Hand-over after the customer visit. They are a specialist maker of bench robots, selling about 2,000 arms a year through dealers. They want a six-axis collaborative arm on its own stand, with a suction and finger gripper. It takes phone boxes from a magazine, turns them for inspection and sets them down, beside people and without a fence.

- Load: 3 kg at the tool flange. Reach: 500 mm from the base axis, tool straight down. It must return to a place within 0.3 mm.
- Speed: 180°/s at base, shoulder and elbow, 360°/s at the three wrist joints. Each joint turns fully either way until links meet. The last turns without end, for dealers' other tools.
- Box: 140 × 118 × 55 mm, 0.4 kg. The magazine leaves its top free, and midway along each long side a gap 45 mm wide and 10 mm deep.
- Power loss: it holds its load, and the flange sinks 25 mm at most from rest. Contact with a person: it stops as ISO 10218-1 asks.
- IP64. Under 15 kg with stand, gripper and cable.
- Table: a patch of 180 × 150 mm, cables and hoses apart. M10 bolts come up from below at 78 × 120 mm. A duct 70 × 70 mm runs between the rows that are 120 mm apart.
- The foot must also fit dealers' plates: four M6 and two 5 mm dowels, all on a 110 mm circle.
- Tool face to ISO 9409-1-50-4-M6, with 24 V, 0.5 A at the wrist.
- The existing control box gives 48 V, and 250 W averaged over a cycle. The cell gives air at 6 bar and vacuum at 0.8 bar.

Works cost: under €8,000. The maker is a machining and assembly shop. Fitters work at benches with hand tools, and money covers fifteen major tools at most. A dealer must be able to swap a joint on site with ordinary keys.

The designer's answer:

**What the stretched arm asks of its joints**

1. **Lengths.** The upper arm is 243.65 mm and the forearm 213.25 mm between axes. With the tool straight down, the flange reaches √(542² + 112²) = 554 mm from the base axis. To set a box on the table at 500 mm, the first wrist axis must lie 404 mm from the shoulder axis, out of 457 mm.

2. **Torques.** I size for 3 kg plus a 0.6 kg gripper. The flange's longest lever is 575 mm from the shoulder, 332 mm from the elbow and 118 mm from the first wrist axis.

| Joint | Gripper and load | Links, estimated | Sum | Rated, estimated | Peak |
|---|---|---|---|---|---|
| Shoulder | 3.6 × 9.81 × 0.575 = 20 Nm | 19 Nm | 39 Nm | 40 Nm | 56 Nm |
| Elbow | 11.7 Nm | 7 Nm | 19 Nm | 14 Nm | 28 Nm |
| Wrist 1 | 4.2 Nm | 1 Nm | 5.2 Nm | 9 Nm | 12 Nm |

The elbow passes its rating only with the forearm level and more than about 2 kg of gripper and load. A larger gear does not fit its Ø76 housing, and a larger housing would load the shoulder. Gripper and box weigh 1 kg, but the brief asks for 3 kg. Question to the maker: may the elbow hold that only briefly, or must it take the Ø87 module, with the shoulder's torque worked out anew?

**Six joints from three modules**

3. **Links side by side.** Forks would carry each joint from both sides, but would block a full turn. So each link hangs beside the last. The forearm steps back 92.8 mm, which leaves 33 mm between the bare tubes.

4. **Three sizes, one layout.** Six special joints would cost too much to tool and learn. One size throughout fails on weight: three wrists, each 1.2 kg heavier, add 1.2 × 9.81 × 1.46 = 17 Nm at a shoulder with 1 Nm to spare. So base and shoulder share Ø87, the elbow has Ø76 and the wrists Ø64.

5. **Gear and motor.** A planetary gear with 3 arcminutes of play would move the flange 0.5 mm. A strain wave gear has practically none. Its flexspline is held and its circular spline turns: 202 / 2 = 101 to 1. At the shoulder, 5.5 A × 0.125 Nm/A × 101 × 0.8 gives 56 Nm. The gear's crossed roller bearing carries the next link. An absolute encoder on the output reads the joint itself, and a second reads the motor.

6. **Contact.** Torque sensors in six joints would strain the cost aim. Each drive board reads motor current instead, in 4 mA steps, or 0.04 Nm at the shoulder. Gear friction blurs that reading, so contact force must be tested.

**Wires through joints that turn**

7. Outside wiring would limit every joint, so power and bus run through a tube in each hollow motor shaft, which turns only with the joint's output. In the large joints its Ø12 bore passes the power plug, whose end is 11.4 mm across corners. Rubber grommets grip the wires at both ends of the twisting length, so no twist reaches a plug. The last joint has a slip ring instead. A board in the tool flange makes 24 V at 0.6 A.

**Holding the arm when power goes**

8. A spring-applied friction brake must pull its whole clamping spring open whenever the arm moves. Here a pin rises into a toothed wheel on the motor shaft, and a solenoid holds only a spring of (10.5 − 5.7) × 0.33 = 1.6 N. The wheel is clamped between friction washers, so it slips if caught at speed. At the shoulder it slips at 2 × 0.2 × 170 N × 12.1 mm × 101 = 83 Nm. Oiled, at a friction of 0.12, it still holds 50 Nm.

9. The price is free travel of up to one tooth pitch: 90° / 101 = 0.9° in the large joints and the elbow, 1.8° in the wrists. At the shoulder this is 9 mm at the flange, and the clutch slips 39 / (83 − 39) × 9 = 8 mm more. Shoulder and elbow need a second pin with its solenoid, half a tooth pitch from the first, which halves both. Its place on the board has to be worked out.

**An outside that seals and comes apart**

10. **Couplings.** Outside flanges with axial screws would add diameter. Each link instead pushes a spigot into a socket, where a dowel clocks it. Radial countersunk screws hold it, and a straight driver reaches them. At 56 Nm of bending the most loaded of ten M3 carries 2 × 56 / 0.0395 / 10 = 284 N. An O-ring seals the spigot and a flat rubber ring covers the screws.

11. **Tubes.** The upper tube is Ø66 with a 4 mm wall. At 56 Nm its bending stress is 56,000 / 11,390 = 5 MPa, and it bends by only about 0.02 mm over its length.

12. **Turning seams and caps.** A lip seal runs on a hard-anodised land of each output flange. A second keeps grease out of the motor. Each cap closes on a foam gasket.

**Taking the box, and standing over the duct**

13. Suction alone could let a box peel off while it is turned. Fingers alone, at the middle of its long sides, could let it swing. Two Ø40 cups, 82 mm apart, lift the box: a Ø36 sealed area at 0.8 bar gives 81 N each. Two fingers then clamp it with 48 N. At a friction of 0.3 they hold 29 N without vacuum, against a weight of 4 N. Open, they reach 6 mm beyond the box and are 36 mm wide.

14. A solid pedestal would block the duct. A 15 mm plate on four posts leaves 81 mm under it and 81 mm between the post feet. The foot has one round dowel seat and one slot, so the dowel spacing may vary a little.

**How the pieces are made**

- Housings and elbow bend: die-cast A380, with 1.4° of draft and 0.5 mm of stock on machined faces. Milling 12,000 housings a year from solid would not fit the cost aim.
- Caps: moulded PC-ABS. Flat rings: moulded NBR. With four casting dies this makes eleven major tools.
- Foot, link tubes and tool flange: turned 6061, which needs no tool money. Output flanges: 7075.
- Motor shafts: turned 42CrMo4, with ground seats and a hardened seal track.
- Star wheels and friction washers: laser-cut. Fingers: laser-cut and bent once.
- Bought: gears, frameless motors, bearings, encoders, solenoids, seals, slip ring, connectors, parallel gripper, cups and air fittings.

**Building and servicing it**

1. Bond the stator into its housing. Build rotor, end shield and brake clutch on the motor shaft.
2. Lower the shaft in. Its collar has 0.2 mm of play in the bulkhead and the magnets 0.4 mm to the stator, so the collar guides them clear.
3. Fit seal and gear from the other end, then the wave generator, front bearing, output flange and tube.
4. Add brake pin, board, output encoder and heat-sink plate, and test the joint on the bench.
5. Bolt down stand and foot. Work outward, threading each lead before its coupling closes.
6. Plug in the wires and let the thread locker cure, since it would crack the caps. Fit the caps with dry screws, then set the joints' zeros.
7. Fit the gripper, and strap three hoses and a sensor lead outside.

To swap a joint, release the hoses, take off the caps, unplug and unclip the leads, roll the flat rings aside and undo the radial screws.

**Check against the brief**

- 3 kg: met at peak torque in every joint. As a steady hold it is missed at the elbow with the forearm level: 19 Nm against 14 Nm. At the shoulder it is to be tested, since 39 Nm against 40 Nm rests on estimates.
- Reach: met, 554 mm against 500 mm.
- Return within 0.3 mm: to be tested.
- Speeds of 180 and 360°/s: to be tested under load.
- Turns: met by the bare arm, 360° either way and the last without end. With the gripper's hoses on it is missed, and the program must keep within their slack. Question to the maker: is that enough for this gripper? There are no hard end stops: a stop or a safety-rated soft limit has to be designed before release, and the wires' life under a full twist tested.
- Box and magazine gap: met, 36 × 6 mm against 45 × 10 mm.
- Load held at power loss: to be tested. The box stays gripped only if the cell's finger valve keeps its position without current, which the maker has to confirm. Sink: missed with single pins. One tooth pitch in each joint that can lower the flange gives 20 mm, and the clutches slip further while they stop the fall: 28 mm with the shoulder's slip alone. Second pins cut the free travel to 20 − (9 + 5) / 2 = 13 mm; the slip on top is to be tested. Oiled, the shoulder's clutch alone would add 39 / (50 − 39) × 4.5 = 16 mm and miss again, so the friction washers must go in clean and stay free of oil.
- Stop on contact, IP64 and 250 W average: to be tested. ISO 10218-1 also asks that the stop survive a single fault; how drive boards and control box do that has to be worked out.
- Mass: met by estimate, 13.1 kg against 15 kg, if the cable to the control box, which is not in the model, weighs less than 1.9 kg.
- Table patch: met, 159 × 128 mm against 180 × 150 mm. Duct: met, 81 × 81 mm clear against 70 × 70 mm.
- Table bolts, dealers' plates and tool face: met. The posts take M10 at 78 × 120 mm, the foot four M6 and two 5 mm dowels on Ø110, and the tool face has four M6 on Ø50, a Ø31.5 recess and a 6 mm pin hole.
- Tool supply: met, 0.6 A against 0.5 A.
- Major tools: met, eleven of fifteen.
- Joint swap with ordinary keys: met by access with 1.5 and 2 mm hexagon keys, time to be tested.
- Works cost: not costed. Gears, motors and encoders have to be priced first, against the €8,000. Shared modules, cast housings and force read from current serve it.

**An arm that still sinks too far**

The model that follows has single brake pins and the Ø76 elbow. The second pins, the joints' end stops or soft limits and a contact stop that survives a single fault hold up its release, and so do the maker's answers on the elbow, on the hoses and on the finger valve.

design.py (build123d, millimetres) builds the pieces and their assembly, and ends with product, the parts list, where each made piece names the folder of its shop programs. Its other words: bodies: what moves as one, the first standing still; joins: how the copies of a body hold; joints: a tree, each at 0 in the pose drawn; stops: copies that meet at the end of a range; couples: gears, screws, belts and cables; springs: their two ends; cables: drawn only; order: each copy with the way it comes from, and how far; show: about six seconds of the product at work; stands: false if it is held, hung or bolted down; mounted: what a wall, door or bench holds; yearly: how many are made in a year; spec: the ratings, loads, sizes and flows of such a product; drives: what moves each axis; tools: tool points with their payload. Part 1 of 3:

FILE: design.py
"""Six-axis collaborative arm (3 kg, 500 mm) on its stand, with a suction and finger gripper."""
import math
from collections import defaultdict, namedtuple
from functools import cache

from build123d import *


# ---------------------------------------------------------------- axes and pose
SHOULDER_HEIGHT, UPPER_ARM, FOREARM = 151.9, 243.65, 213.25
SHOULDER_OFFSET, ELBOW_OFFSET, WRIST_OFFSET, TOOL_OFFSET = 119.8, 92.8, 85.35, 81.9
UPPER_ARM_RISE, FOREARM_RISE = 36.5, -51.5  # degrees above level
CELL_TURN = 34  # stand and gripper, against the arm's plane
RATIO = 101  # flexspline held (200 teeth), circular spline out (202)
GEAR_EFFICIENCY = 0.8

# ---------------------------------------------------------------- standard screws
# Screws and standoffs go in with medium thread locker. It would crack the PC-ABS caps, so their screws go in dry, with a nylon patch, once it has cured.
# Socket heads are of class 12.9, the others stainless.
PITCH = {2: 0.4, 2.5: 0.45, 3: 0.5, 4: 0.7, 5: 0.8, 6: 1, 8: 1.25, 10: 1.5}
CLEARANCE = {2: 2.4, 2.5: 2.9, 3: 3.4, 4: 4.5, 6: 6.6}
SOCKET_HEAD = {2: (3.8, 1.5), 2.5: (4.5, 2), 3: (5.5, 2.5), 4: (7, 3), 6: (10, 5)}  # ISO 4762: head, key
SUNK_HEAD, SUNK_KEY = 2.24, {2.5: 1.5, 3: 2, 4: 2.5, 6: 4}  # ISO 10642: head over thread, key
BUTTON_HEAD = {2.5: (4.7, 1.4), 3: (5.7, 1.65)}  # ISO 7380: across, high
WASHER, WASHER_T, SET_SCREW = {2.5: 6, 3: 7}, 0.5, (2, 4)  # ISO 7089 in nylon; ISO 4026

# ---------------------------------------------------------------- sizes that all joints share
SEAM_GAP, SLIDE_RING_T = 1.2, 1
PORT_STEP, PORT_BLEND = 0.5, 5  # the side port is this much slimmer than the barrel, and blends into it
REBATE, BAND_T, BAND_STRETCH = 1.2, 1.8, 0.5  # a flat ring is drawn as moulded, smaller than its seat
SOCKET_LEDGE, SPIGOT_PLAY, LEAD_IN, THREAD_SPARE = 2.2, 0.02, 0.4, 1.2
CLOCK_D, CLOCK_L, CLOCK_IN, CLOCK_AT, CLOCK_SLOT = 3, 6, 3.5, 2.5, (3.04, 4.4)  # a coupling's dowel and its slot
NOSE_STEP, NOSE_L, NOSE_PLAY, NOSE_SPARE, NOSE_LEAD = 1.5, 4, 0.03, 0.3, (0.5, 30)  # a spigot's slimmer nose, and the cone that leads it into its bore
CORD, CORD_GROOVE = 1.5, (2, 1.15)  # the O-ring on the nose; its groove is this wide, and this deep under the bore
RIM_SLOPE, RIM_WALL = 12, 2.5
DRAFT, STOCK = 1.4, 0.5  # of the die castings
RIB_T, POST_W = 2.5, 6.5
CAP_WALL, CAP_DRAFT, CAP_BEAD, BEAD_HIGH, BEAD_ROUND, DOME_INSET = 2, 3, 1.1, 2.8, 0.8, 0.4
CAP_RIB_H, CAP_RIB_ANGLE = 0.5, 180  # the flat rib down the cap's long side
GASKET_W, GASKET_T, GASKET_FITTED = 3.2, 2, 1.3  # closed-cell EPDM foam
SEAL_W, SEAL_STEP, BRIM_T, RACE_STEP, FLEX_WALL = 4, 0.5, 2, 0.5, 0.5
WINDING, AIR_GAP, BOND_GAP = 3, 0.4, 0.03
PILOT, SHIELD_T, SHIELD_LIP, WAVE_ROOM = 1.5, 3, 1, 1
SNAP_RING, SNAP_GROOVE = (1.75, 1), (0.5, 1.05)  # over the rear bearing: radially and along the axis
HUB_L, HUB_PLAY, KEY_W, KEY_L, KEY_DEEP, KEY_PLAY = 8, 0.01, 2, 6, 1.2, 0.04  # the wave generator's sliding seat
GUIDE_PLAY = AIR_GAP / 2  # round the shaft's collar in the bulkhead, which keeps the magnets off the stator as the rotor goes in
STAR_T, TOOTH_ROOT, TOOTH_TIP, SLIP_PLAY = 1.2, 8, 3, 0.1
SPACER_T, CLUTCH_SPRING_L, CLUTCH_SPRING_FREE, FRICTION_T, TAB_WAY = 1.5, 1.5, 2.5, 0.8, (3, 0.8)  # the brake's clutch
NUT_T, NUT_FLANGE, NUT_PITCH, RELIEF = 4.2, 2, 0.5, (1.3, 0.4)
NUT_SKIRT = CLUTCH_SPRING_FREE - CLUTCH_SPRING_L + 0.2  # the nut reaches this far over the land, which so holds all discs while the spring is free
BOARD_T, BOARD_ROOM, PLATE_T, ENCODER_GAP, READER = 1.6, 6, 2, 0.5, (3, 3, 1)
RING_T, RING_W, FET, FET_PITCH, THERMAL_PAD = 1.2, 3, (3.3, 3.3, 1), 5.2, (14, 10, 6)
DISC_T, TUBE_STEP, TUBE_FLAT, TUBE_COLLAR = 3.2, 0.5, (2.5, 0.2), 1  # the output tube, with the encoder's seat
SOLENOID_D, SOLENOID_H, SOLENOID_HOLES, SOLENOID_THREAD, POLE_H = 13, 14, 8.5, 3, 5
PLUNGER_D, PLUNGER_L, ROD_D, ROD_WAY, BUTTON_D, BUTTON_H = 6, 6.4, 2, 3, 4, 1
PIN_D, PIN_L, PIN_BORE, PIN_PLAY, PIN_CLEAR, PIN_BOSS_R, BOSS_BLEND, VENT_D = 6, 6.5, (3.5, 5.3), 0.05, 0.4, 5, 6.5, 1.5
BRAKE_STROKE, BRAKE_SPRING_L, BRAKE_SPRING = STAR_T + PIN_CLEAR, PIN_BORE[1] + PIN_CLEAR, (3.2, 0.3)
WINDOW_R, LEAD_WAY, ARCH_H, WIRE_PLAY, SLACK_WAVES = 8, 5.5, 12, 0.05, 4
CLIP_W, CLIP_T, CLIP_ROOM, CLIP_SCREWS = 5, 0.8, (8.6, 5), (7.5, 12)  # the wire clip: its strap, the room in its loop, and its screws
GROMMET_L, GROMMET_RIM, GROMMET_SQUEEZE, GROMMET_SLIT, WIRE_GRIP = 6, 1, 0.2, 0.1, 0.2  # a grommet's holes are this much under their wires
WIRE_LIFT = CLIP_T + CLIP_ROOM[1] / 2
STANDOFF_THREAD, STANDOFF_STUD = 5.3, 6
POST_ANGLES = (60, 180, 300)  # standoffs and cap screws, from the side port
BRAKE_ANGLE, TUBE_PLUG_ANGLE, READER_ANGLE, BRIDGE_ANGLE, LEAD_ANGLE, MOTOR_PLUG_ANGLE = 86, 120, 180, 212, 246, 260
SET_SCREW_ANGLE = BRIDGE_ANGLE  # here a straight driver passes over the rim's low side and the bridge's flat switches
SLIP_RING_D, SLIP_RING_H, SLIP_RING_HOLES, SLIP_RING_ANGLES, SLIP_RING_STUB = 14, 8.8, 19, (35, 215), (6, 4)

# A socket with its plug, mated: across the row of contacts, deep and high. A lying one takes its wires from the side, and stands on two pegs: apart, along, thick.
# No plug fits a socket of another kind, and each passes the output tube, window and notch of its lead
Plug = namedtuple("Plug", "piece sold_as size pitch lying pegs", defaults=[None])
POWER_PLUG = Plug("Power plug", "2-pin keyed angle socket with plug XT30, 15 A, 30 A peak", (10.2, 25, 5.2), 5, True, (5, -10.75, 1.9))
WRIST_PLUG = Plug("Keyed plug", "2-pin keyed angle socket with latching plug, pitch 2.5, 8 A", (6, 17.5, 5), 2.5, True, (2.5, -0.5, 1.7))
BUS_PLUG = Plug("Bus plug", "3-pin keyed socket with plug, pitch 1.25, 125 V 1 A", (5.5, 3.2, 5.7), 1.25, False)
LARGE_MOTOR_PLUG = Plug("Large motor plug", "3-pin keyed angle socket with latching plug, pitch 2.5, 7 A", (8.5, 17.5, 5), 2.5, True, (5, -0.5, 1.7))
MOTOR_PLUG = Plug("Motor plug", "3-pin keyed socket with latching plug, pitch 2, 4 A", (10, 7, 10), 2, False)
WIRE_D = {POWER_PLUG: 2.1, WRIST_PLUG: 1.4, BUS_PLUG: 0.9, LARGE_MOTOR_PLUG: 1.4, MOTOR_PLUG: 1.4}  # ETFE on 1.5, 0.5 and 0.14 mm2


class JointSize:
    """One of the three joint modules. Z runs along the joint's axis toward the cap, X along the side port."""

    def __init__(s, **sizes):
        vars(s).update(sizes)
        s.z_face = -s.seam + SEAM_GAP  # the housing's end
        s.socket_l = s.screw_at + 4
        s.socket_deep = s.socket_l + NOSE_L + NOSE_SPARE
        s.z_spigot = -s.seam - s.socket_l  # where the output flange stops on its socket's ledge
        s.z_seal = s.z_face + 0.5
        s.z_spline = s.z_face + s.bearing_w
        s.z_race = s.z_spline + s.spline_w
        s.z_brim = s.z_race + RACE_STEP + s.race_w
        s.z_shoulder = s.z_brim + BRIM_T
        s.z_floor = s.z_shoulder + s.bulkhead
        s.z_stator = s.z_floor + WINDING + 1
        s.z_shield = s.z_stator + s.stack + WINDING + 2
        s.z_front = s.z_spline - s.bearing_w  # the two shaft bearings
        s.z_rear = s.z_shield - PILOT + SHIELD_LIP
        s.z_spacer = s.z_rear + s.bearing_w
        s.z_star = s.z_spacer + SPACER_T + CLUTCH_SPRING_L + FRICTION_T
        s.z_nut = s.z_star + STAR_T + FRICTION_T
        s.z_land = s.z_nut + NUT_SKIRT  # the shoulder that the nut is drawn down on
        s.z_pin = s.z_star - PIN_CLEAR  # the brake pin's top, when it is held down
        s.z_hub = s.z_pin - 0.2
        s.z_guide = s.z_pin - PIN_L - PIN_CLEAR  # the floor of its bore
        s.z_ring = s.z_nut + NUT_FLANGE  # motor encoder
        s.z_board = s.z_ring + RING_T + ENCODER_GAP + READER[2]
        s.z_parts = s.z_board + BOARD_T
        s.z_disc = s.z_parts + READER[2] + ENCODER_GAP  # output encoder
        s.z_plate = s.z_parts + BOARD_ROOM
        s.z_boss = s.z_plate + PLATE_T + s.top_standoff
        s.z_window = s.z_floor + WINDOW_R + 6
        s.z_generator = s.z_spline + 0.5
        s.z_collar = s.z_spline + HUB_L
        s.z_key = s.z_spline + HUB_L / 2
        s.z_grommet = s.z_spigot - TUBE_COLLAR
        s.socket_r = s.r - s.socket_wall
        s.nose_r = s.socket_r - NOSE_STEP
        s.sleeve_r = s.stator_r + 3
        s.disc_r = s.r - 3.8  # end shield, board and heat-sink plate
        s.seat_r = s.journal_r + 1  # the shaft under wave generator and rotor
        s.collar_r = s.seat_r + 1.5  # the shaft under its seal
        s.hollow_r = s.tube_r + TUBE_STEP + 0.25  # the shaft's bore
        s.land_r = s.journal_r - 0.05  # the shaft under the clutch
        s.nut_m = 2 * s.tube_r + 4
        s.clutch_r = s.bearing_r - 2
        s.hub_r = s.bearing_r + 2
        s.star_r = s.bearing_r + PIN_BOSS_R  # the teeth reach to the brake pin's axis
        s.solenoid_r = s.star_r + ROD_D / 2 + 0.5
        s.lead_r = s.stator_r - 2.7
        s.wire_r = s.r - 6  # where the wires rise past end shield and board
        s.riser_r = s.disc_r - 0.7  # and where the motor's leads do
        s.encoder_r = s.tube_r + 6
        s.nut_r = s.encoder_r + 1
        s.reader_r = s.tube_r + 4.8
        s.bridge_r = s.encoder_r + 8.2
        s.clip_r = s.tube_r + 3.5
        s.amps = round(s.torque / (RATIO * GEAR_EFFICIENCY * s.nm_per_amp), 1)
        s.gear_angles = [(k + 0.5) * 360 / s.gear_n + POST_ANGLES[0] for k in range(s.gear_n)]
        s.output_angles = [k * 360 / s.coupling_n for k in range(s.coupling_n)]


# The gears bear 51, 14 and 9 Nm on average over a cycle, and 143, 70 and 25 Nm for a moment.
# The elbow's is the largest that its housing takes, and bears 36 Nm again and again. It is over its average only while the forearm is stretched level with more than 2 kg
# of gripper and load; with the full payload it then carries 19 Nm, and its motor 2.5 A.
# The first line of each size is its outside
SIZE_2 = JointSize(name="2", r=43.5, seam=54, port=65.8, rim=42.5, top=60, crown=7, band=10, post_r=36.7,
                   socket_wall=4, coupling_m=3, coupling_l=8, coupling_n=10, screw_at=6, m=3, gear_n=9, gear_l=25, output_l=25,
                   gear="17, high-torque", gear_r=40, gear_circle=37, race_r=31.5, vee=2, spline_r=30, spline_circle=27, spline_w=6.5, flex_r=22, race_w=17,
                   bulkhead=6.5, gland_r=16, stator_r=30, rotor_r=18, stack=22, bearing=6804, journal_r=10, bearing_r=16, bearing_w=7,
                   preload=80, tube_r=7, land_lead=0.4, teeth=4, clutch_newtons=170, top_standoff=10, torque=56, rated=40, speed=180, nm_per_amp=0.125,
                   port_plug=POWER_PLUG, tube_plug=POWER_PLUG, motor_plug=LARGE_MOTOR_PLUG, wire_way=12,
                   grams={"stator": 335, "rotor": 104, "flexspline": 47, "outer race": 235, "inner race": 197, "spline": 62, "generator": 54})
SIZE_1 = JointSize(name="1", r=38, seam=47, port=52, rim=37.5, top=54, crown=7, band=9, post_r=31.2,
                   socket_wall=4, coupling_m=3, coupling_l=8, coupling_n=8, screw_at=5, m=3, gear_n=9, gear_l=22, output_l=20,
                   gear="14, high-torque", gear_r=35, gear_circle=32, race_r=26.5, vee=2, spline_r=25, spline_circle=22, spline_w=6, flex_r=18, race_w=15,
                   bulkhead=5.5, gland_r=14, stator_r=25, rotor_r=15, stack=16, bearing=6803, journal_r=8.5, bearing_r=13, bearing_w=5,
                   preload=50, tube_r=6, land_lead=0.2, teeth=4, clutch_newtons=105, top_standoff=10, torque=28, rated=14, speed=180, nm_per_amp=0.093,
                   port_plug=POWER_PLUG, tube_plug=WRIST_PLUG, motor_plug=MOTOR_PLUG, wire_way=12,
                   grams={"stator": 176, "rotor": 50, "flexspline": 37, "outer race": 178, "inner race": 128, "spline": 41, "generator": 33})
SIZE_0 = JointSize(name="0", r=32, seam=40.35, port=45, rim=31.5, top=46, crown=6, band=7, post_r=25.3,
                   socket_wall=4, coupling_m=2.5, coupling_l=8, coupling_n=6, screw_at=4, m=2.5, gear_n=6, gear_l=16, output_l=20,
                   gear="11, standard", gear_r=29, gear_circle=26.25, race_r=21.5, vee=2, spline_r=20, spline_circle=17.5, spline_w=5, flex_r=14, race_w=10,
                   bulkhead=5.5, gland_r=13, stator_r=19, rotor_r=12, stack=12, bearing=6802, journal_r=7.5, bearing_r=12, bearing_w=5,
                   preload=30, tube_r=5, land_lead=0.2, teeth=2, clutch_newtons=40, top_standoff=6, torque=12, rated=9, speed=360, nm_per_amp=0.045,
                   port_plug=WRIST_PLUG, tube_plug=WRIST_PLUG, motor_plug=MOTOR_PLUG, wire_way=9,
                   grams={"stator": 72, "rotor": 19, "flexspline": 26, "outer race": 85, "inner race": 61, "spline": 23, "generator": 16})
NECK = JointSize(**{**vars(SIZE_1), "name": "neck", "r": 34})  # the slimmer size 1 coupling between bend and forearm tube

# ---------------------------------------------------------------- links
BEND_DROP, BEND_REACH = ELBOW_OFFSET - SIZE_1.seam, 50
BEND_WALL, BEND_LEDGE = 3, 2
UPPER_TUBE_R, UPPER_TUBE_WALL = 33, 4
FORE_TUBE_R, FORE_TUBE_WALL = 27, 3.5
UPPER_TUBE_L = UPPER_ARM - SIZE_2.port - SIZE_1.port
FORE_TUBE_L = FOREARM - BEND_REACH - SIZE_0.port
FLARE_LAND, FLARE_ANGLE, FLARE_R, SPIGOT_WALL = 3.5, 45, 9, 5.5
FOOT_R, FOOT_H, FOOT_SKIRT = 64, SHOULDER_HEIGHT - SIZE_2.seam, 22
FOOT_NECK = FOOT_H - SIZE_2.band - 4  # where the cone ends
FOOT_CIRCLE, FOOT_BOLT, FOOT_DOWEL, FOOT_DOWEL_DEEP, SCALLOP_W, SCALLOP_FLARE = 55, 6, 5, 8, 15, 30
FOOT_ROOM_R, FOOT_ROOM_H, FOOT_BORE_R, FOOT_LOOP = 44, 50, 35, (17, 32, 10)  # the lead's spare turn: radius, rise and last bend
FOOT_SEAL_R, FOOT_CORD, FOOT_GROOVE, FOOT_DOWEL_IN, TOOL_DOWEL_IN = 48, 2, (2.5, 1.6), 10, 5.5
DOWEL_PRESS = 0.03  # a dowel's tight hole is cut with an undersize reamer
FOOT_SEAT, FOOT_SLOT_L = FOOT_DOWEL + 0.03, 7  # the foot slips over one dowel with a hole, and over the other with a slot that points at the first
EDGE_BREAK = 0.3  # on the milled edges that a hand meets
BASE_PLUG, BASE_PLUG_M, BASE_PLUG_Z, BASE_PLUG_FLAT, BASE_PLUG_SEAT = 12, 16, 12, 21.5, 62
FLANGE_R, FLANGE_L = 31.5, TOOL_OFFSET - SIZE_0.seam
FLANGE_CIRCLE, FLANGE_M, FLANGE_RECESS, FLANGE_PIN, FLANGE_DEEP = 25, 6, 31.5, 6, 6.5  # ISO 9409-1-50-4-M6
FLANGE_THREAD, FLANGE_FLOOR, FLANGE_ROOM_R = 9, 14, 25
TOOL_PLUG_M, TOOL_PLUG_Z, TOOL_PLUG_FLAT, TOOL_PLUG_SEAT = 8, 24, 12, 30
TOOL_BOARD_R, TOOL_BOARD_HOLES, SIGNAL_PLUG, SIGNAL_PLUG_Y = 23.5, 20, (10, 4, 6), 10
TOOL_BOARD_Z, TOOL_BOARD_THREAD, SERVICE_LOOP = FLANGE_FLOOR + BOARD_ROOM, 7, (17, 31)  # the loop's radius and height
TOOL_PLUGS = [(WRIST_PLUG, Pos(4, -15) * Rot(0, 0, 90)), (BUS_PLUG, Pos(-14.5, -7))]
DIAGONALS = (45, 135, 225, 315)

# ---------------------------------------------------------------- stand, gripper and box
STAND_H, STAND_PLATE, POST_PITCH = 96, (128, 158, 15), (78, 120)
STAND_CORNER, POST_R, POST_FOOT_R, POST_FOOT_H = 2, 15, 19.5, 2
POST_H = STAND_H - STAND_PLATE[2]
POST_TOP_M, POST_FLOOR_M, POST_THREAD = 6, 10, 18
ADAPTER_R, ADAPTER_H, ADAPTER_SPIGOT = 30, 12, 4
ADAPTER_SLOT_L, ADAPTER_SLOT_W = 7, FLANGE_PIN + 0.04  # the spigot centres the adapter, and the flange's dowel clocks it in this radial slot
BODY_W, BODY_H, BODY_DECK, BODY_CHAMFER, BODY_CORNER, LEG_T = 50, 38, 12, 4, 2.5, 18
CUP_PITCH, CUP_R, CUP_H, HOLDER_R, HOLDER_H = 82, 20, 8, 12.5, 8
HOLDER_M, HOLDER_THREAD, AIR_M, AIR_THREAD, AIR_BORE, HOSE_D = 10, 11, 5, 6, 4.2, 6
SLIDE, SLIDE_SCREWS = (22, 84, 28), 16  # the parallel gripper's case
JAW, JAW_AT, JAW_STROKE, JAW_SCREWS = (18, 18, 5), 27, 5, 10
JAW_SHUT = -2  # without a box the jaws close this much further, so the air presses on the box and not on the stops
JAW_OPEN = JAW_SHUT + JAW_STROKE
FINGER_W, FINGER_T, FINGER_DROP, FINGER_BEND = 36, 3, 34, 3
BOX = (140, 118, 55)
STRAP_W, STRAP_T, HOSE_LOOP, PAIR_LOOP, HOSE_LIFT = 8, 1.5, 6.9, 5.5, 14
BUCKLE, BUCKLE_ANGLE, SADDLE, TIE_HEAD = (4.5, 9, 11), 75, (6, 16, 14), (3.5, 5, 5)
SIDE_PORT_DROP, SENSOR, LEAD_D, HOSE_IN = 20, (5, 5, 12), 5, 8  # the sensor, and how deep a hose sits in its fitting
ELBOW_H, ELBOW_REACH, UNION_L = 11, 15, 32

X, Y, Z = Vector(1, 0, 0), Vector(0, 1, 0), Vector(0, 0, 1)
UP = (Align.CENTER, Align.CENTER, Align.MIN)
DOWN = (Align.CENTER, Align.CENTER, Align.MAX)


# ================================================================ features
def tan(angle):
    return math.tan(math.radians(angle))


def polar(r, angle, z=0):
    return Vector(r * math.cos(math.radians(angle)), r * math.sin(math.radians(angle)), z)


def half_section(*corners):
    """The sketch that is revolved about Z. A corner is (r, z), (r, z, chamfer) or (r, z, 0, fillet)."""
    with BuildSketch(Plane.XZ, mode=Mode.PRIVATE) as section:
        with BuildLine():
            Polyline([c[:2] for c in corners], close=True)
        make_face()
        for r, z, *edge in corners:
            corner = section.vertices().sort_by_distance((r, z, 0))[0]
            if len(edge) == 1:
                chamfer(corner, edge[0])
            elif edge:
                fillet(corner, edge[1])
    return section.sketch


def ring_section(inner, outer, z, high, *edge):
    return half_section((inner, z), (outer, z, *edge), (outer, z + high, *edge), (inner, z + high))


def holes(places, d, deep, way=-Z):
    """Holes that start at these places and run along way."""
    with Locations([Plane(p, z_dir=way) for p in places]):
        Cylinder(d / 2, deep, align=UP, mode=Mode.SUBTRACT)


def tap_drill_depth(m, deep):
    return deep + 3 * PITCH[m]


def tapped(places, m, deep, way=-Z):
    """Blind threads, with the tapping drill's hole beyond them."""
    holes(places, m, deep, way)
    holes(places, m - PITCH[m], tap_drill_depth(m, deep), way)


def circle_of(r, angles, z=0):
    return [polar(r, a, z) for a in angles]


def radial_seat(mouth, r, angle, deep):
    """A plane that looks outward from a coupling. mouth: the socket's end face, its Z pointing out of the socket."""
    return Plane(mouth.location * Plane(polar(r, angle, -deep), Z, polar(1, angle)).location)


def coupling_seats(s, mouth):
    """Head seats of a coupling's radial screws, as far from the mouth as the flat ring covers them."""
    return [radial_seat(mouth, s.r - REBATE, (k + 0.5) * 360 / s.coupling_n, s.screw_at) for k in range(s.coupling_n)]


def dowel_seat(s, mouth):
    """Where the dowel stands on the spigot; it clocks the coupling in a slot of the socket."""
    return radial_seat(mouth, s.socket_r, 0, CLOCK_AT)


def dowel_drill_depth(blind):
    return CLOCK_IN + 0.6 if blind else SPIGOT_WALL + 1


def countersink_d(m):
    return round(SUNK_HEAD * m + 0.1, 1)


def sunk(m):
    """How far a countersunk head lies under its face."""
    return (countersink_d(m) - SUNK_HEAD * m) / 2


def socket_holes(s, mouth):
    with Locations([seat.offset(0.05) for seat in coupling_seats(s, mouth)]):
        CounterSinkHole(CLEARANCE[s.coupling_m] / 2, countersink_d(s.coupling_m) / 2 + 0.05, s.socket_wall, 90)
    with Locations(mouth.location * Pos(s.r - s.socket_wall / 2, 0)):
        Box(s.socket_wall + 1, *CLOCK_SLOT, align=DOWN, mode=Mode.SUBTRACT)


def spigot_holes(s, mouth, blind=False):
    for seat in coupling_seats(s, mouth):
        (tapped if blind else holes)([seat.origin], s.coupling_m, s.coupling_l + (THREAD_SPARE if blind else 3), -seat.z_dir)
    seat = dowel_seat(s, mouth)
    holes([seat.origin], CLOCK_D - DOWEL_PRESS, CLOCK_IN, -seat.z_dir)
    holes([seat.origin], CLOCK_D - 0.2, dowel_drill_depth(blind), -seat.z_dir)


def seal_bore_corners(s, z):
    """In a socket whose mouth looks up at z: from the ledge, down the cone, to the end of the O-ring's bore."""
    ledge, (wider, slope) = z - s.socket_l, NOSE_LEAD
    return [(s.socket_r, ledge), (s.nose_r + wider, ledge), (s.nose_r, ledge - wider / tan(slope)), (s.nose_r, z - s.socket_deep)]


def nose_corners(s, z):
    """On a spigot that points down and stops at z: from that shoulder to the end of its nose."""
    nose = s.nose_r - NOSE_PLAY
    return [(s.socket_r - SPIGOT_PLAY, z, LEAD_IN), (nose, z), (nose, z - NOSE_L, 0.3)]


def o_ring_seat(s, mouth):
    return mouth.offset(-s.socket_l - NOSE_L / 2)


def o_ring_groove(s, mouth):
    wide, deep = CORD_GROOVE
    revolve(ring_section(s.nose_r - deep, s.nose_r, o_ring_seat(s, mouth).origin.Z - wide / 2, wide), Axis.Z, mode=Mode.SUBTRACT)


def machined_socket(s, mouth):
    """Faces and bores a cast socket, and cuts the rebate for its flat ring."""
    with BuildPart(mode=Mode.PRIVATE) as cutter:
        revolve(half_section((0, -s.socket_deep), *seal_bore_corners(s, 0)[::-1], (s.socket_r, 0, LEAD_IN), (s.r - REBATE, 0),
                             (s.r - REBATE, -s.band), (s.r + 1, -s.band), (s.r + 1, 2), (0, 2)), Axis.Z)
    add(mouth.location * cutter.part, mode=Mode.SUBTRACT)
    socket_holes(s, mouth)


def socket_corners(s, z):
    """A turned socket whose mouth looks up at z: from the rebate, over the mouth, down to the end of the O-ring's bore."""
    return [(s.r - REBATE, z - s.band), (s.r - REBATE, z), (s.socket_r, z, LEAD_IN), *seal_bore_corners(s, z)]


def rim_plane(s, lift=0):
    return Plane((0, 0, s.rim), z_dir=(-tan(RIM_SLOPE), 0, 1), x_dir=(1, 0, tan(RIM_SLOPE))).offset(lift)


def port_mouth(s):
    return Plane((s.port, 0, 0), Z, X)


# ================================================================ joint housings
@cache
def housing_skin(s):
    with BuildPart(mode=Mode.PRIVATE) as skin:
        with Locations(Pos(0, 0, -s.top) * Rot(0, 0, 180)):
            Cylinder(s.r, 2 * s.top, align=UP)
        with BuildSketch(Plane((0, 0, 0), -Z, X)):
            Circle(s.r - PORT_STEP)
        extrude(amount=s.port + STOCK)
        fillet(skin.edges().filter_by(GeomType.BSPLINE), PORT_BLEND)
        split(bisect_by=rim_plane(s), keep=Keep.BOTTOM)
        split(bisect_by=Plane.XY.offset(s.z_face - STOCK), keep=Keep.TOP)
    return skin.part


@cache
def gear_room(s):
    """The cored room at the output end, up through the bulkhead."""
    floor, mouth, shaft = s.z_shoulder - STOCK, s.z_face - 12, s.collar_r + GUIDE_PLAY - STOCK
    with BuildPart(mode=Mode.PRIVATE) as room:
        revolve(half_section((0, mouth), (s.gear_r, mouth), (s.gear_r - (floor - mouth) * tan(DRAFT), floor, 0, 1),
                             (s.gland_r - 0.3, floor), (s.gland_r - 0.6, floor + SEAL_W, 0, 0.5), (shaft + 0.2, floor + SEAL_W), (shaft, s.z_floor), (0, s.z_floor)), Axis.Z)
    return room.part


@cache
def motor_room(s):
    """The cored room under the cap, round the stator sleeve with its three posts and its ribs."""
    wall = lambda z: s.r - RIM_WALL + (z - s.rim) * tan(DRAFT)
    seat, web = s.z_shield + STOCK, s.z_shield - 1
    lean = (seat - s.z_floor) * tan(DRAFT)
    step = 360 / s.gear_n
    ribs = [post + k * step for post in POST_ANGLES[:2] for k in range(1, s.gear_n // 3)]
    with BuildPart(mode=Mode.PRIVATE) as room:
        revolve(half_section((0, s.z_floor), (s.stator_r - 1.7, s.z_floor, 0, 0.8), (s.stator_r - 1.5, s.z_stator + STOCK),
                             (s.stator_r - 0.3 - lean, s.z_stator + STOCK), (s.stator_r - 0.3, seat), (s.sleeve_r - lean, seat),
                             (s.sleeve_r, s.z_floor, 0, 0.8), (wall(s.z_floor), s.z_floor, 0, 0.8), (wall(s.top), s.top), (0, s.top)), Axis.Z)
        for angles, wide, outer, top in ((POST_ANGLES, POST_W, s.r, web), (ribs, RIB_T, s.r, web - 3)):
            with BuildSketch(Plane.XY.offset(top)):
                with Locations([Rot(0, 0, a) * Pos(s.stator_r + 1, 0) for a in angles]):
                    Rectangle(outer - s.stator_r - 1, wide, align=(Align.MIN, Align.CENTER))
            extrude(amount=s.z_floor - 1 - top, taper=-DRAFT, mode=Mode.SUBTRACT)
        with Locations(circle_of(s.post_r - 0.6, POST_ANGLES, web)):  # the pads that the end shield lies on
            Cone(POST_W / 2 - 0.1, POST_W / 2 - 0.3, seat - web, align=UP, mode=Mode.SUBTRACT)
    return room.part


@cache
def port_room(s):
    """The cored room in the side port, with the wire window through the barrel's wall."""
    bore, deep = s.socket_r - SOCKET_LEDGE, s.port - 0.5 * s.r
    with BuildPart(mode=Mode.PRIVATE) as room:
        with Locations(port_mouth(s).offset(STOCK)):
            Cone(bore - deep * tan(DRAFT), bore, deep, align=DOWN)
        with Locations(Rot(0, 0, 180)):
            Cylinder(s.r, 2 * s.top, mode=Mode.SUBTRACT)
        with Locations(Plane((s.r + 1, 0, s.z_window), z_dir=X)):
            Cone(WINDOW_R - 0.4, WINDOW_R, 6.5, align=DOWN)
    return room.part


@cache
def housing_casting(s):
    with BuildPart(mode=Mode.PRIVATE) as casting:
        add(housing_skin(s))
        for room in (gear_room, motor_room, port_room):
            add(room(s), mode=Mode.SUBTRACT)
    return casting.part


def make_housing(s):
    lip_seat, gland, guide = s.gear_r + SEAL_STEP, s.z_shoulder + SEAL_W, s.collar_r + GUIDE_PLAY
    with BuildPart() as housing:
        add(housing_casting(s))
        revolve(half_section((0, s.z_face - 1), (s.r + 1, s.z_face - 1), (s.r + 1, s.z_face), (lip_seat, s.z_face, LEAD_IN), (lip_seat, s.z_seal + SEAL_W),
                             (s.gear_r, s.z_seal + SEAL_W), (s.gear_r, s.z_shoulder), (s.gland_r, s.z_shoulder, LEAD_IN), (s.gland_r, gland),
                             (guide, gland), (guide, s.z_floor), (0, s.z_floor)), Axis.Z, mode=Mode.SUBTRACT)  # seats of the gear and its two seals, and the shaft's guide
        revolve(half_section((0, s.z_stator), (s.stator_r, s.z_stator), (s.stator_r, s.z_shield, LEAD_IN), (s.disc_r + 0.3, s.z_shield),
                             (s.disc_r + 0.3, s.z_shield + 1), (0, s.z_shield + 1)), Axis.Z, mode=Mode.SUBTRACT)  # stator seat
        holes(circle_of(s.gear_circle, s.gear_angles, s.z_shoulder), s.m, s.bulkhead + 1, Z)
        tapped(circle_of(s.post_r, POST_ANGLES, s.z_shield), s.m, 2 * s.m + 1)
        machined_socket(s, port_mouth(s))
    return housing.part


# ================================================================ caps and seam rings
def cap_r(s, z):
    return s.r - (z - s.rim) * tan(CAP_DRAFT) - DOME_INSET


def well_r(s):
    return WASHER[s.m] / 2 + 0.15


@cache
def cap_skin(s):
    """The cap as a solid: crown, bead round the sloping rim, rib, and three screw wells that open to the side."""
    low, floor = s.rim - s.r * tan(RIM_SLOPE) - 2, s.z_boss + CAP_WALL
    with BuildPart(mode=Mode.PRIVATE) as bead:
        with BuildSketch(rim_plane(s, GASKET_FITTED)):
            with Locations((GASKET_FITTED * tan(RIM_SLOPE) + 0.2, 0)):
                Ellipse((s.r + CAP_BEAD) / math.cos(math.radians(RIM_SLOPE)), s.r + CAP_BEAD)
        with BuildSketch(rim_plane(s, GASKET_FITTED + BEAD_HIGH)):
            with Locations(((GASKET_FITTED + BEAD_HIGH) * tan(RIM_SLOPE), 0)):
                Ellipse((s.r + CAP_BEAD - 0.4) / math.cos(math.radians(RIM_SLOPE)), s.r + CAP_BEAD - 0.4)
        loft()
        fillet(bead.faces().sort_by(Axis.Z)[-1].edges(), BEAD_ROUND)
    with BuildPart(mode=Mode.PRIVATE) as rib:  # it runs from the bead up to a screw well, and fades into the crown
        with BuildSketch(Plane.XY.offset(low)):
            with PolarLocations(s.r, 1, CAP_RIB_ANGLE):
                Rectangle(2 * s.crown, 2 * well_r(s) + 4)
        extrude(amount=s.top - low, taper=CAP_DRAFT / 2)
        crest = s.top - 2 * CAP_RIB_H
        revolve(half_section((0, low), (cap_r(s, low) + CAP_RIB_H, low), (cap_r(s, crest) + CAP_RIB_H, crest, 0, s.crown), (0, crest)), Axis.Z, mode=Mode.INTERSECT)
    with BuildPart(mode=Mode.PRIVATE) as skin:
        revolve(half_section((0, low), (cap_r(s, low), low), (cap_r(s, s.top), s.top, 0, s.crown), (0, s.top)), Axis.Z)
        add(rib.part)
        split(bisect_by=rim_plane(s, GASKET_FITTED + 1), keep=Keep.TOP)
        add(bead.part)
        with BuildSketch(Plane.XY.offset(floor)):
            with Locations([Rot(0, 0, a) * Pos(s.post_r + 4, 0) for a in POST_ANGLES]):
                SlotCenterToCenter(8, 2 * well_r(s))
        extrude(amount=6, taper=-2, mode=Mode.SUBTRACT)
    return skin.part


@cache
def cap_room(s):
    """The room in the cap, round its three bosses, and their screw holes."""
    low, ceiling, boss = s.rim - s.r * tan(RIM_SLOPE) - 2, s.top - CAP_WALL, 2 * well_r(s) + 2.8
    with BuildPart(mode=Mode.PRIVATE) as room:
        revolve(half_section((0, low), (cap_r(s, low) - CAP_WALL, low), (cap_r(s, ceiling) - CAP_WALL, ceiling, 0, s.crown - CAP_WALL),
                             (0, ceiling)), Axis.Z)
        with BuildSketch(Plane.XY.offset(s.z_boss)):
            with Locations([Rot(0, 0, a) * Pos(s.post_r + 4, 0) for a in POST_ANGLES]):
                SlotCenterToCenter(8, boss)
        extrude(amount=s.top - s.z_boss, taper=-2, mode=Mode.SUBTRACT)
        with Locations(circle_of(s.post_r, POST_ANGLES, s.z_boss)):
            Cone(CLEARANCE[s.m] / 2 + 0.05, CLEARANCE[s.m] / 2, CAP_WALL, align=UP)
    return room.part


def make_cap(s):
    with BuildPart() as cap:
        add(cap_skin(s))
        add(cap_room(s), mode=Mode.SUBTRACT)
    return cap.part


def gasket_sizes(s):
    """Outer and inner width of the gasket, and how much longer than wide the sloping rim makes it."""
    return 2 * s.r + 0.6, 2 * (s.r - GASKET_W) + 0.6, round(2 * s.r * (1 / math.cos(math.radians(RIM_SLOPE)) - 1), 1)


def make_gasket(s):
    outer, inner, longer = gasket_sizes(s)
    with BuildPart() as gasket:
        with BuildSketch():
            SlotCenterToCenter(longer, outer)
            SlotCenterToCenter(longer, inner, mode=Mode.SUBTRACT)
        extrude(amount=GASKET_T)
    return gasket.part


def make_flat_ring(s):
    inner = s.r - REBATE - BAND_STRETCH
    with BuildPart() as ring:
        revolve(ring_section(inner, inner + BAND_T, -s.band, s.band, 0, 0.5), Axis.Z)
    return ring.part


def slide_ring_section(s):
    return ring_section(s.socket_r + 0.1, s.r - 0.2, 0, SLIDE_RING_T)


def make_slide_ring(s):
    with BuildPart() as ring:
        revolve(slide_ring_section(s), Axis.Z)
    return ring.part


# ================================================================ foot, tubes, bend and tool flange
def foot_section():
    s = SIZE_2
    return half_section((FOOT_ROOM_R, 0, 0.5), (FOOT_R, 0, 0.5), (FOOT_R, FOOT_SKIRT, 0, 8), (s.r, FOOT_NECK, 0, 8), (s.r, FOOT_H - s.band),
                        *socket_corners(s, FOOT_H), (FOOT_BORE_R, FOOT_H - s.socket_deep, 0.5), (FOOT_BORE_R, FOOT_ROOM_H + 22), (FOOT_ROOM_R, FOOT_ROOM_H))


def scallop_outline():
    """Round behind the bolt's head, and flaring toward the foot's rim."""
    root = polar(SCALLOP_W / 2, 90 + SCALLOP_FLARE)
    tip = root + polar(2 * SCALLOP_W, SCALLOP_FLARE)
    with BuildSketch(mode=Mode.PRIVATE) as scallop:
        with BuildLine():
            Polyline((root.X, -root.Y), (tip.X, -tip.Y), (tip.X, tip.Y), (root.X, root.Y))
            ThreePointArc((root.X, root.Y), (-SCALLOP_W / 2, 0), (root.X, -root.Y))
        make_face()
    return scallop.sketch


def make_foot():
    scallop = scallop_outline()
    with BuildPart() as foot:
        revolve(foot_section(), Axis.Z)
        wide, deep = FOOT_GROOVE
        revolve(ring_section(FOOT_SEAL_R - wide / 2, FOOT_SEAL_R + wide / 2, 0, deep), Axis.Z, mode=Mode.SUBTRACT)  # for the O-ring
        with BuildSketch(Plane.XY.offset(FOOT_SKIRT)):
            with PolarLocations(FOOT_CIRCLE, 4, DIAGONALS[0]):
                add(scallop)
        extrude(amount=FOOT_H, mode=Mode.SUBTRACT)  # the scallops' edges are broken by EDGE_BREAK, and drawn sharp
        holes(circle_of(FOOT_CIRCLE, DIAGONALS), CLEARANCE[FOOT_BOLT], FOOT_SKIRT, Z)
        holes([X * FOOT_CIRCLE], FOOT_SEAT, FOOT_DOWEL_DEEP, Z)  # this seat locates the foot
        holes([X * FOOT_CIRCLE], FOOT_DOWEL - 0.2, FOOT_DOWEL_DEEP + 1, Z)
        with BuildSketch():
            with Locations(-X * FOOT_CIRCLE):
                SlotOverall(FOOT_SLOT_L, FOOT_SEAT)
        extrude(amount=FOOT_DOWEL_DEEP, mode=Mode.SUBTRACT)  # and this one clocks it
        holes([(0, BASE_PLUG_SEAT, BASE_PLUG_Z)], BASE_PLUG_FLAT, 5, Y)  # connector seat
        holes([(0, BASE_PLUG_SEAT, BASE_PLUG_Z)], BASE_PLUG_M, 25, -Y)
        socket_holes(SIZE_2, Plane.XY.offset(FOOT_H))
    return foot.part


def tube_section(root, tip, r, wall, length):
    """A tube between two sockets: at each end it flares to the socket's size and carries a spigot."""
    def end(s, z, way):
        lip, spigot = s.r - PORT_STEP, s.socket_r - SPIGOT_PLAY
        flare, bore = (lip - r) / tan(FLARE_ANGLE), max(s.socket_r - SPIGOT_WALL, r - wall)
        corners = [(r, FLARE_LAND + flare, 0, FLARE_R), (lip, FLARE_LAND, 0, 2), (lip, 0.1), (spigot, 0.1),
                   *nose_corners(s, -s.socket_l), (bore, -s.socket_l - NOSE_L, LEAD_IN)]
        if bore > r - wall:
            corners += [(bore, FLARE_LAND), (r - wall, FLARE_LAND + flare)]
        return [(c[0], z + way * c[1], *c[2:]) for c in corners]
    return half_section(*end(root, 0, 1)[::-1], *end(tip, length, -1))


UPPER_TUBE = (SIZE_2, SIZE_1, UPPER_TUBE_R, UPPER_TUBE_WALL, UPPER_TUBE_L)
FORE_TUBE = (NECK, SIZE_0, FORE_TUBE_R, FORE_TUBE_WALL, FORE_TUBE_L)


def tube_mouths(length):
    return Plane.XY, Plane((0, 0, length), X, -Z)


def make_tube(root, tip, r, wall, length):
    with BuildPart() as tube:
        revolve(tube_section(root, tip, r, wall, length), Axis.Z)
        for s, mouth in zip((root, tip), tube_mouths(length)):
            o_ring_groove(s, mouth)
            spigot_holes(s, mouth)
    return tube.part


BEND_MOUTHS = (Plane.XY, Plane((BEND_REACH, 0, -BEND_DROP), -Z, X))


@cache
def bend_sweep(wall=0):
    """The quarter turn from the elbow's size down to the neck's; with a wall, the room inside it."""
    across, down, steps = BEND_REACH - NECK.band, BEND_DROP - SIZE_1.band, 6
    with BuildPart(mode=Mode.PRIVATE) as turn:
        for k in range(steps + 1):
            share = k / steps
            eased = share * share * (3 - 2 * share)
            way = Vector(-math.cos(share * math.pi / 2), 0, -math.sin(share * math.pi / 2))
            centre = Vector(across, 0, -SIZE_1.band) + way * (across + (down - across) * eased)
            with BuildSketch(Plane(centre, -way, way.cross(Y))):
                Circle(SIZE_1.r + (NECK.r - SIZE_1.r) * math.sin(share * math.pi / 2) - PORT_STEP - wall)
        loft()
    return turn.part


@cache
def bend_skin():
    with BuildPart(mode=Mode.PRIVATE) as skin:
        add(bend_sweep())
        for s, mouth in zip((SIZE_1, NECK), BEND_MOUTHS):
            with Locations(mouth.offset(STOCK)):
                Cylinder(s.r - PORT_STEP, s.band + STOCK, align=DOWN)
    return skin.part


@cache
def bend_room(end):
    """The half of the bend's room that is cored from one mouth, as far as the mitre between the two."""
    s, mouth = (SIZE_1, NECK)[end], BEND_MOUTHS[end]
    bore, deep = s.socket_r - BEND_LEDGE, 2 * s.r
    mitre = Plane((BEND_REACH - NECK.band, 0, -SIZE_1.band), z_dir=(-tan(52), 0, 1))
    with BuildPart(mode=Mode.PRIVATE) as room:
        add(bend_sweep(BEND_WALL))
        with Locations(mouth.offset(STOCK)):
            Cylinder(s.r, s.band + STOCK, align=DOWN)
            Cone(bore - deep * tan(DRAFT), bore, deep, align=DOWN, mode=Mode.INTERSECT)
        split(bisect_by=mitre, keep=(Keep.TOP, Keep.BOTTOM)[end])
    return room.part


def make_elbow_bend():
    with BuildPart() as bend:
        add(bend_skin())
        for end, s in enumerate((SIZE_1, NECK)):
            add(bend_room(end), mode=Mode.SUBTRACT)
            machined_socket(s, BEND_MOUTHS[end])
    return bend.part


def tool_flange_section():
    s = SIZE_0
    return half_section((0, FLANGE_DEEP), (FLANGE_RECESS / 2, FLANGE_DEEP), (FLANGE_RECESS / 2, 0, 0.5), (FLANGE_R, 0, 0.8), (FLANGE_R, FLANGE_L - s.band),
                        *socket_corners(s, FLANGE_L), (FLANGE_ROOM_R, FLANGE_L - s.socket_deep), (FLANGE_ROOM_R, FLANGE_FLOOR), (0, FLANGE_FLOOR))


def make_tool_flange():
    with BuildPart() as flange:  # its face is ISO 9409-1-50-4-M6
        revolve(tool_flange_section(), Axis.Z)
        tapped(circle_of(FLANGE_CIRCLE, DIAGONALS), FLANGE_M, FLANGE_THREAD, Z)
        holes([(0, FLANGE_CIRCLE, 0)], FLANGE_PIN, FLANGE_DEEP, Z)
        holes([(0, FLANGE_CIRCLE, 0)], FLANGE_PIN - 0.2, FLANGE_DEEP + 1, Z)
        tapped(circle_of(TOOL_BOARD_HOLES, (0, 180), FLANGE_FLOOR), 2.5, TOOL_BOARD_THREAD)
        with Locations((0, TOOL_PLUG_SEAT, TOOL_PLUG_Z)):  # the connector's flat
            Box(FLANGE_R, 3, TOOL_PLUG_FLAT, align=(Align.CENTER, Align.MIN, Align.CENTER), mode=Mode.SUBTRACT)
        holes([(0, TOOL_PLUG_SEAT, TOOL_PLUG_Z)], TOOL_PLUG_M, 8, -Y)
        socket_holes(SIZE_0, Plane.XY.offset(FLANGE_L))
    return flange.part


# ================================================================ made pieces inside a joint
def output_flange_section(s):
    spigot, land, floor, bore = s.socket_r - SPIGOT_PLAY, s.gear_r - SEAL_W, s.z_front - WAVE_ROOM, s.tube_r + TUBE_STEP
    hollow = s.socket_r - SPIGOT_WALL
    return half_section((bore, s.z_spigot, LEAD_IN), (hollow, s.z_spigot), (hollow, s.z_spigot - NOSE_L, LEAD_IN), *nose_corners(s, s.z_spigot)[::-1],
                        (spigot, s.z_face - 0.3), (land, s.z_face - 0.3),
                        (land, s.z_spline + PILOT, 0.8), (s.spline_r + SPIGOT_PLAY, s.z_spline + PILOT, 0.3), (s.spline_r + SPIGOT_PLAY, s.z_spline),
                        (s.bearing_r, s.z_spline, LEAD_IN), (s.bearing_r, floor), (bore, floor))


def counterbore(m):
    """Diameter and depth for a socket head."""
    return SOCKET_HEAD[m][0] + 0.5, m + 0.5

def output_screw_seat(s):
    return s.z_race + 1.6 * s.m - s.output_l


def make_output_flange(s):
    with BuildPart() as flange:  # the lip seal's land is polished and hard anodised
        revolve(output_flange_section(s), Axis.Z)
        o_ring_groove(s, Plane.XY.offset(-s.seam))
        screws = circle_of(s.spline_circle, s.output_angles, s.z_spigot)
        holes(screws, CLEARANCE[s.m], s.z_spline - s.z_spigot, Z)
        holes(screws, counterbore(s.m)[0], output_screw_seat(s) - s.z_spigot, Z)
        spigot_holes(s, Plane.XY.offset(-s.seam), blind=True)
    return flange.part


def output_tube_section(s):
    bore, outside, seat, top = s.tube_r - 1, s.tube_r + TUBE_STEP - BOND_GAP, s.tube_r - 0.01, s.z_plate + PLATE_T - 0.2
    return half_section((bore, s.z_grommet, 0.5), (s.tube_r + 1.5, s.z_grommet), (s.tube_r + 1.5, s.z_spigot), (outside, s.z_spigot),
                        (outside, s.z_disc), (seat, s.z_disc), (seat, top, 0.3), (bore, top, 0.3))


def make_output_tube(s):
    with BuildPart() as tube:  # the encoder disc lies on its shoulder, and the disc's set screw on its flat
        revolve(output_tube_section(s), Axis.Z)
        with Locations((s.tube_r, 0, s.z_disc + DISC_T / 2)):
            Box(2 * TUBE_FLAT[1], s.tube_r, TUBE_FLAT[0], mode=Mode.SUBTRACT)
    return tube.part


def ground_seats(s):
    """Radius, start and end of the seats of front bearing, wave generator, shaft seal and rear bearing."""
    journal = s.journal_r + 0.005
    return [(journal, s.z_front, s.z_spline), (s.seat_r - HUB_PLAY, s.z_spline, s.z_collar), (s.collar_r, s.z_collar, s.z_stator), (journal, s.z_rear, s.z_spacer + 0.5)]


def motor_shaft_section(s, to_grind=0):
    journal, seat, collar, _ = (r + to_grind for r, *_ in ground_seats(s))
    bore, top = s.hollow_r, s.z_nut + NUT_T
    return half_section((bore, s.z_front), (journal, s.z_front, LEAD_IN + to_grind), (journal, s.z_spline), (seat, s.z_spline, 0.3 + to_grind),
                        (seat, s.z_collar), (collar, s.z_collar, 0.6 + to_grind), (collar, s.z_stator), (s.seat_r - BOND_GAP, s.z_stator, 0, 0.5),
                        (s.seat_r - BOND_GAP, s.z_rear, 0.3), (journal, s.z_rear), (journal, s.z_spacer + 0.5), (s.land_r, s.z_spacer + 1),
                        (s.land_r, s.z_land, s.land_lead), (s.nut_m / 2, s.z_land), (s.nut_m / 2, top, 0.3), (bore, top))


def tab_way(s):
    """The floor of the groove that takes the friction washers' tabs, at the centre of its round end."""
    return Plane((s.land_r - TAB_WAY[1], 0, s.z_star - FRICTION_T - 0.5), Z, X)


def make_motor_shaft(s):
    with BuildPart() as shaft:
        revolve(motor_shaft_section(s), Axis.Z)
        revolve(ring_section(s.nut_m / 2 - RELIEF[1], s.seat_r, s.z_land, RELIEF[0]), Axis.Z, mode=Mode.SUBTRACT)  # behind the nut's thread
        with BuildSketch(Plane((s.seat_r - KEY_DEEP, 0, s.z_key), Z, X)):  # keyseat DIN 6885
            SlotOverall(KEY_L, KEY_W)
        extrude(amount=KEY_W, mode=Mode.SUBTRACT)
        with BuildSketch(tab_way(s)):
            SlotCenterPoint((5, 0), (0, 0), TAB_WAY[0])
        extrude(amount=2 * TAB_WAY[1], mode=Mode.SUBTRACT)
    return shaft.part


def end_shield_section(s, hub_r):
    pilot, seat, top = s.stator_r - SPIGOT_PLAY, s.bearing_r - 0.005, s.z_hub - s.z_shield
    lip, floor, mouth, groove = s.bearing_r - 1.2, s.z_rear - s.z_shield, s.bearing_r + 0.05, s.z_spacer - s.z_shield + SNAP_GROOVE[1] / 2
    return half_section((lip, -PILOT), (pilot, -PILOT, LEAD_IN), (pilot, 0), (s.disc_r, 0), (s.disc_r, SHIELD_T), (hub_r, SHIELD_T),
                        (hub_r, top), (mouth, top, LEAD_IN), (mouth, groove), (seat, groove - 0.2), (seat, floor), (lip, floor))


def hub_outline(s):
    """The end shield's hub, with the boss that guides the brake pin."""
    with BuildSketch(mode=Mode.PRIVATE) as hub:
        Circle(s.hub_r)
        with Locations(polar(s.star_r, BRAKE_ANGLE)):
            Circle(PIN_BOSS_R)
        fillet(hub.vertices().sort_by_distance(polar(s.hub_r, BRAKE_ANGLE))[:2], BOSS_BLEND)
    return hub.sketch


def shield_ways(s):
    """Angle, start and width of the open slots for the supply's wires and the motor's leads."""
    return [(0, s.wire_r, s.wire_way), (LEAD_ANGLE, s.lead_r + 1, LEAD_WAY)]


def board_ways(s):
    return [(0, s.wire_r, s.wire_way), (LEAD_ANGLE, s.riser_r, LEAD_WAY)]


def open_slots(ways):
    with BuildSketch(mode=Mode.PRIVATE) as slots:
        for angle, start, wide in ways:
            with PolarLocations(start + 10, 1, angle):
                SlotCenterToCenter(20, wide)
    return slots.sketch


def make_end_shield(s):
    guide = [polar(s.star_r, BRAKE_ANGLE, s.z_hub - s.z_shield)]
    with BuildPart() as shield:  # it holds the rear bearing between a lip and a snap ring
        revolve(end_shield_section(s, s.bearing_r + 1), Axis.Z)
        with BuildSketch(Plane.XY.offset(SHIELD_T)):
            add(hub_outline(s))
            Circle(s.bearing_r + 0.8, mode=Mode.SUBTRACT)
        extrude(amount=s.z_hub - s.z_shield - SHIELD_T)
        revolve(ring_section(0, s.bearing_r + SNAP_GROOVE[0], s.z_spacer - s.z_shield, SNAP_GROOVE[1]), Axis.Z, mode=Mode.SUBTRACT)
        with Locations(guide):
            CounterSinkHole(PIN_D / 2, PIN_D / 2 + 0.3, s.z_hub - s.z_guide, 90)
        holes(guide, VENT_D, s.z_hub - s.z_shield + PILOT)
        holes(circle_of(s.post_r, POST_ANGLES), CLEARANCE[s.m], SHIELD_T, Z)
        extrude(open_slots(shield_ways(s)), SHIELD_T, both=True, mode=Mode.SUBTRACT)
    return shield.part


def make_star_wheel(s):
    rim, root = s.clutch_r + 0.5, s.land_r + 1
    with BuildPart() as star:
        with BuildSketch() as outline:
            with PolarLocations(0, s.teeth):
                Polygon((root, -TOOTH_ROOT / 2), (s.star_r, -TOOTH_TIP / 2), (s.star_r, TOOTH_TIP / 2), (root, TOOTH_ROOT / 2), align=None)
            Circle(rim)
            fillet(outline.vertices().filter_by(lambda v: Vector(v).length < rim + 0.1), 2)
            fillet(outline.vertices().filter_by(lambda v: Vector(v).length > s.star_r), 0.5)
            Circle(s.land_r + SLIP_PLAY, mode=Mode.SUBTRACT)
        extrude(amount=STAR_T)
    return star.part


def make_friction_washer(s):
    with BuildPart() as washer:
        with BuildSketch():
            Circle(s.clutch_r)
            Circle(s.land_r + SLIP_PLAY, mode=Mode.SUBTRACT)
            with Locations((s.land_r - TAB_WAY[1] + SLIP_PLAY, 0)):
                Rectangle(2 * TAB_WAY[1], TAB_WAY[0] - 2 * SLIP_PLAY, align=(Align.MIN, Align.CENTER))
        extrude(amount=FRICTION_T)
    return washer.part


def brake_spacer_section(s):
    bore, foot = s.journal_r + 0.05, s.journal_r + 1.3
    return half_section((bore, 0), (foot, 0), (foot, 0.5), (s.clutch_r, 0.5), (s.clutch_r, SPACER_T), (bore, SPACER_T))


def make_brake_spacer(s):
    with BuildPart() as spacer:  # stands on the bearing's inner ring, and seats the clutch's spring
        revolve(brake_spacer_section(s), Axis.Z)
    return spacer.part


def clutch_nut_section(s, bore):
    skirt, pilot = s.land_r + SLIP_PLAY, s.encoder_r - RING_W - BOND_GAP
    return half_section((bore / 2, NUT_SKIRT), (skirt, NUT_SKIRT), (skirt, 0), (s.nut_r, 0), (s.nut_r, NUT_FLANGE), (pilot, NUT_FLANGE), (pilot, NUT_T, 0.3), (bore / 2, NUT_T))


def make_clutch_nut(s):
    with BuildPart() as nut:  # drawn down on the shaft's shoulder, it sets the spring's length and the motor encoder's gap
        revolve(clutch_nut_section(s, s.nut_m), Axis.Z)
        Box(2 * s.nut_r + 1, 2 * s.encoder_r, NUT_T, align=UP, mode=Mode.INTERSECT)  # spanner flats
    return nut.part


def brake_pin_section(to_grind=0):
    r, (bore, deep) = (PIN_D - PIN_PLAY) / 2 + to_grind, PIN_BORE
    return half_section((bore / 2, 0), (r, 0, 0.3 + to_grind), (r, PIN_L), (0, PIN_L), (0, deep), (bore / 2, deep))


def make_brake_pin():
    with BuildPart() as pin:  # it rises along the joint's axis, so a tooth's push cannot drive it back
        revolve(brake_pin_section(), Axis.Z)
    return pin.part


def solenoid_place(s):
    return Rot(0, 0, BRAKE_ANGLE) * Pos(s.solenoid_r, 0)


def solenoid_screws(s, z=0):
    return [(solenoid_place(s) * Pos(p)).position for p in circle_of(SOLENOID_HOLES / 2, (90, 270), z)]


def plug_places(s):
    """The drive board's sockets and their places: power and bus toward the side port, the same toward the output tube, and the motor's."""
    (wide, deep, _), (tube_wide, tube_deep, _), tube = s.port_plug.size, s.tube_plug.size, Rot(0, 0, TUBE_PLUG_ANGLE) * Pos(s.solenoid_r + 0.5, 0)
    past_solenoid = polar(s.solenoid_r, BRAKE_ANGLE - TUBE_PLUG_ANGLE).Y + SOLENOID_D / 2 + 0.8
    return [(s.port_plug, Pos(s.encoder_r + 2 + wide / 2, deep / 2 - bend_r(s.port_plug)) * Rot(0, 0, 180)), (BUS_PLUG, Pos(s.wire_r - 2.4, s.wire_way / 2 + 4)),
            (s.tube_plug, tube * Pos(0, past_solenoid + tube_deep / 2)), (BUS_PLUG, tube * Pos(0.9 * tube_wide + 0.4, -1.5) * Rot(0, 0, -90)),
            (s.motor_plug, Rot(0, 0, MOTOR_PLUG_ANGLE) * Pos(s.bridge_r, MOTOR_PLUG.size[1] / 2))]


def bend_r(plug):
    return 3.3 * WIRE_D[plug]


def fet_places(s):
    """The six switches of the motor's bridge: a low and a high one for each phase."""
    return [Rot(0, 0, BRIDGE_ANGLE) * Pos(s.bridge_r + row * FET_PITCH, side * FET_PITCH / 2) * Rot(0, 0, 90) for row in (-1, 0, 1) for side in (-1, 1)]


def clip_place(s):
    """The middle of the wire clip's loop, over the plate's top. The wires run along its Y."""
    return Pos(polar(s.clip_r, TUBE_PLUG_ANGLE, WIRE_LIFT)) * Rot(0, 0, TUBE_PLUG_ANGLE - 90)


def clip_screws(s, z=0):
    return [(clip_place(s) * Pos(-x, 0, z - WIRE_LIFT)).position for x in CLIP_SCREWS]


def plate_threads(s):
    """The M2 holes for the wire clip, and in the wrists for the slip ring."""
    return clip_screws(s) + (circle_of(SLIP_RING_HOLES / 2, SLIP_RING_ANGLES) if s is SIZE_0 else [])


def make_heat_sink_plate(s):
    port, _, tube, _, motor = plug_places(s)
    to_leads = polar(s.riser_r, MOTOR_PLUG_ANGLE - LEAD_ANGLE).Y + (LEAD_WAY + MOTOR_PLUG.size[1] - s.motor_plug.size[1]) / 2
    with BuildPart() as plate:
        with BuildSketch() as outline:
            Circle(s.disc_r + 0.6)
            for (plug, place), outward, behind in ((port, -1, 0), (tube, 1, SOLENOID_D / 2), (motor, 1, to_leads)):  # open over the plugs and their wires
                wide, deep, _ = plug.size
                with Locations(place * Pos(outward * (s.r - wide - 1) / 2, -deep / 2 - behind)):
                    Rectangle(s.r, behind + deep + 1.5 + plug.lying * (bend_r(plug) + 0.5), align=(Align.CENTER, Align.MIN), mode=Mode.SUBTRACT)
            with Locations(solenoid_place(s)):
                Circle(SOLENOID_D / 2 + 0.7, mode=Mode.SUBTRACT)
            fillet(outline.vertices(), 1)
        extrude(amount=PLATE_T)
        holes([(0, 0, 0)], 2 * s.tube_r + 2, PLATE_T, Z)
        holes(circle_of(s.post_r, POST_ANGLES), CLEARANCE[s.m], PLATE_T, Z)
        holes(plate_threads(s), 2, PLATE_T, Z)
    return plate.part


def peg_holes(sockets):
    for plug, place in sockets:
        if plug.pegs:
            apart, along, d = plug.pegs
            holes([(place * Pos(x, along)).position for x in (-apart / 2, apart / 2)], d, BOARD_T, Z)


def make_drive_board(s):
    with BuildPart() as board:
        Cylinder(s.disc_r + 0.6, BOARD_T, align=UP)
        extrude(open_slots(board_ways(s)), BOARD_T, mode=Mode.SUBTRACT)
        holes([(0, 0, 0)], 2 * s.tube_r + 2, BOARD_T, Z)
        holes(circle_of(s.post_r, POST_ANGLES), s.m + 0.2, BOARD_T, Z)
        holes([solenoid_place(s).position], ROD_WAY, BOARD_T, Z)
        holes(solenoid_screws(s), 2.2, BOARD_T, Z)
        peg_holes(plug_places(s))
    return board.part


def make_tool_board():
    with BuildPart() as board:
        Cylinder(TOOL_BOARD_R, BOARD_T, align=UP)
        holes(circle_of(TOOL_BOARD_HOLES, (0, 180)), 2.7, BOARD_T, Z)
        peg_holes(TOOL_PLUGS)
    return board.part


# ================================================================ stand and gripper
POST_PLACES = [Vector(i * POST_PITCH[0] / 2, j * POST_PITCH[1] / 2) for i, j in ((1, -1), (1, 1), (-1, 1), (-1, -1))]
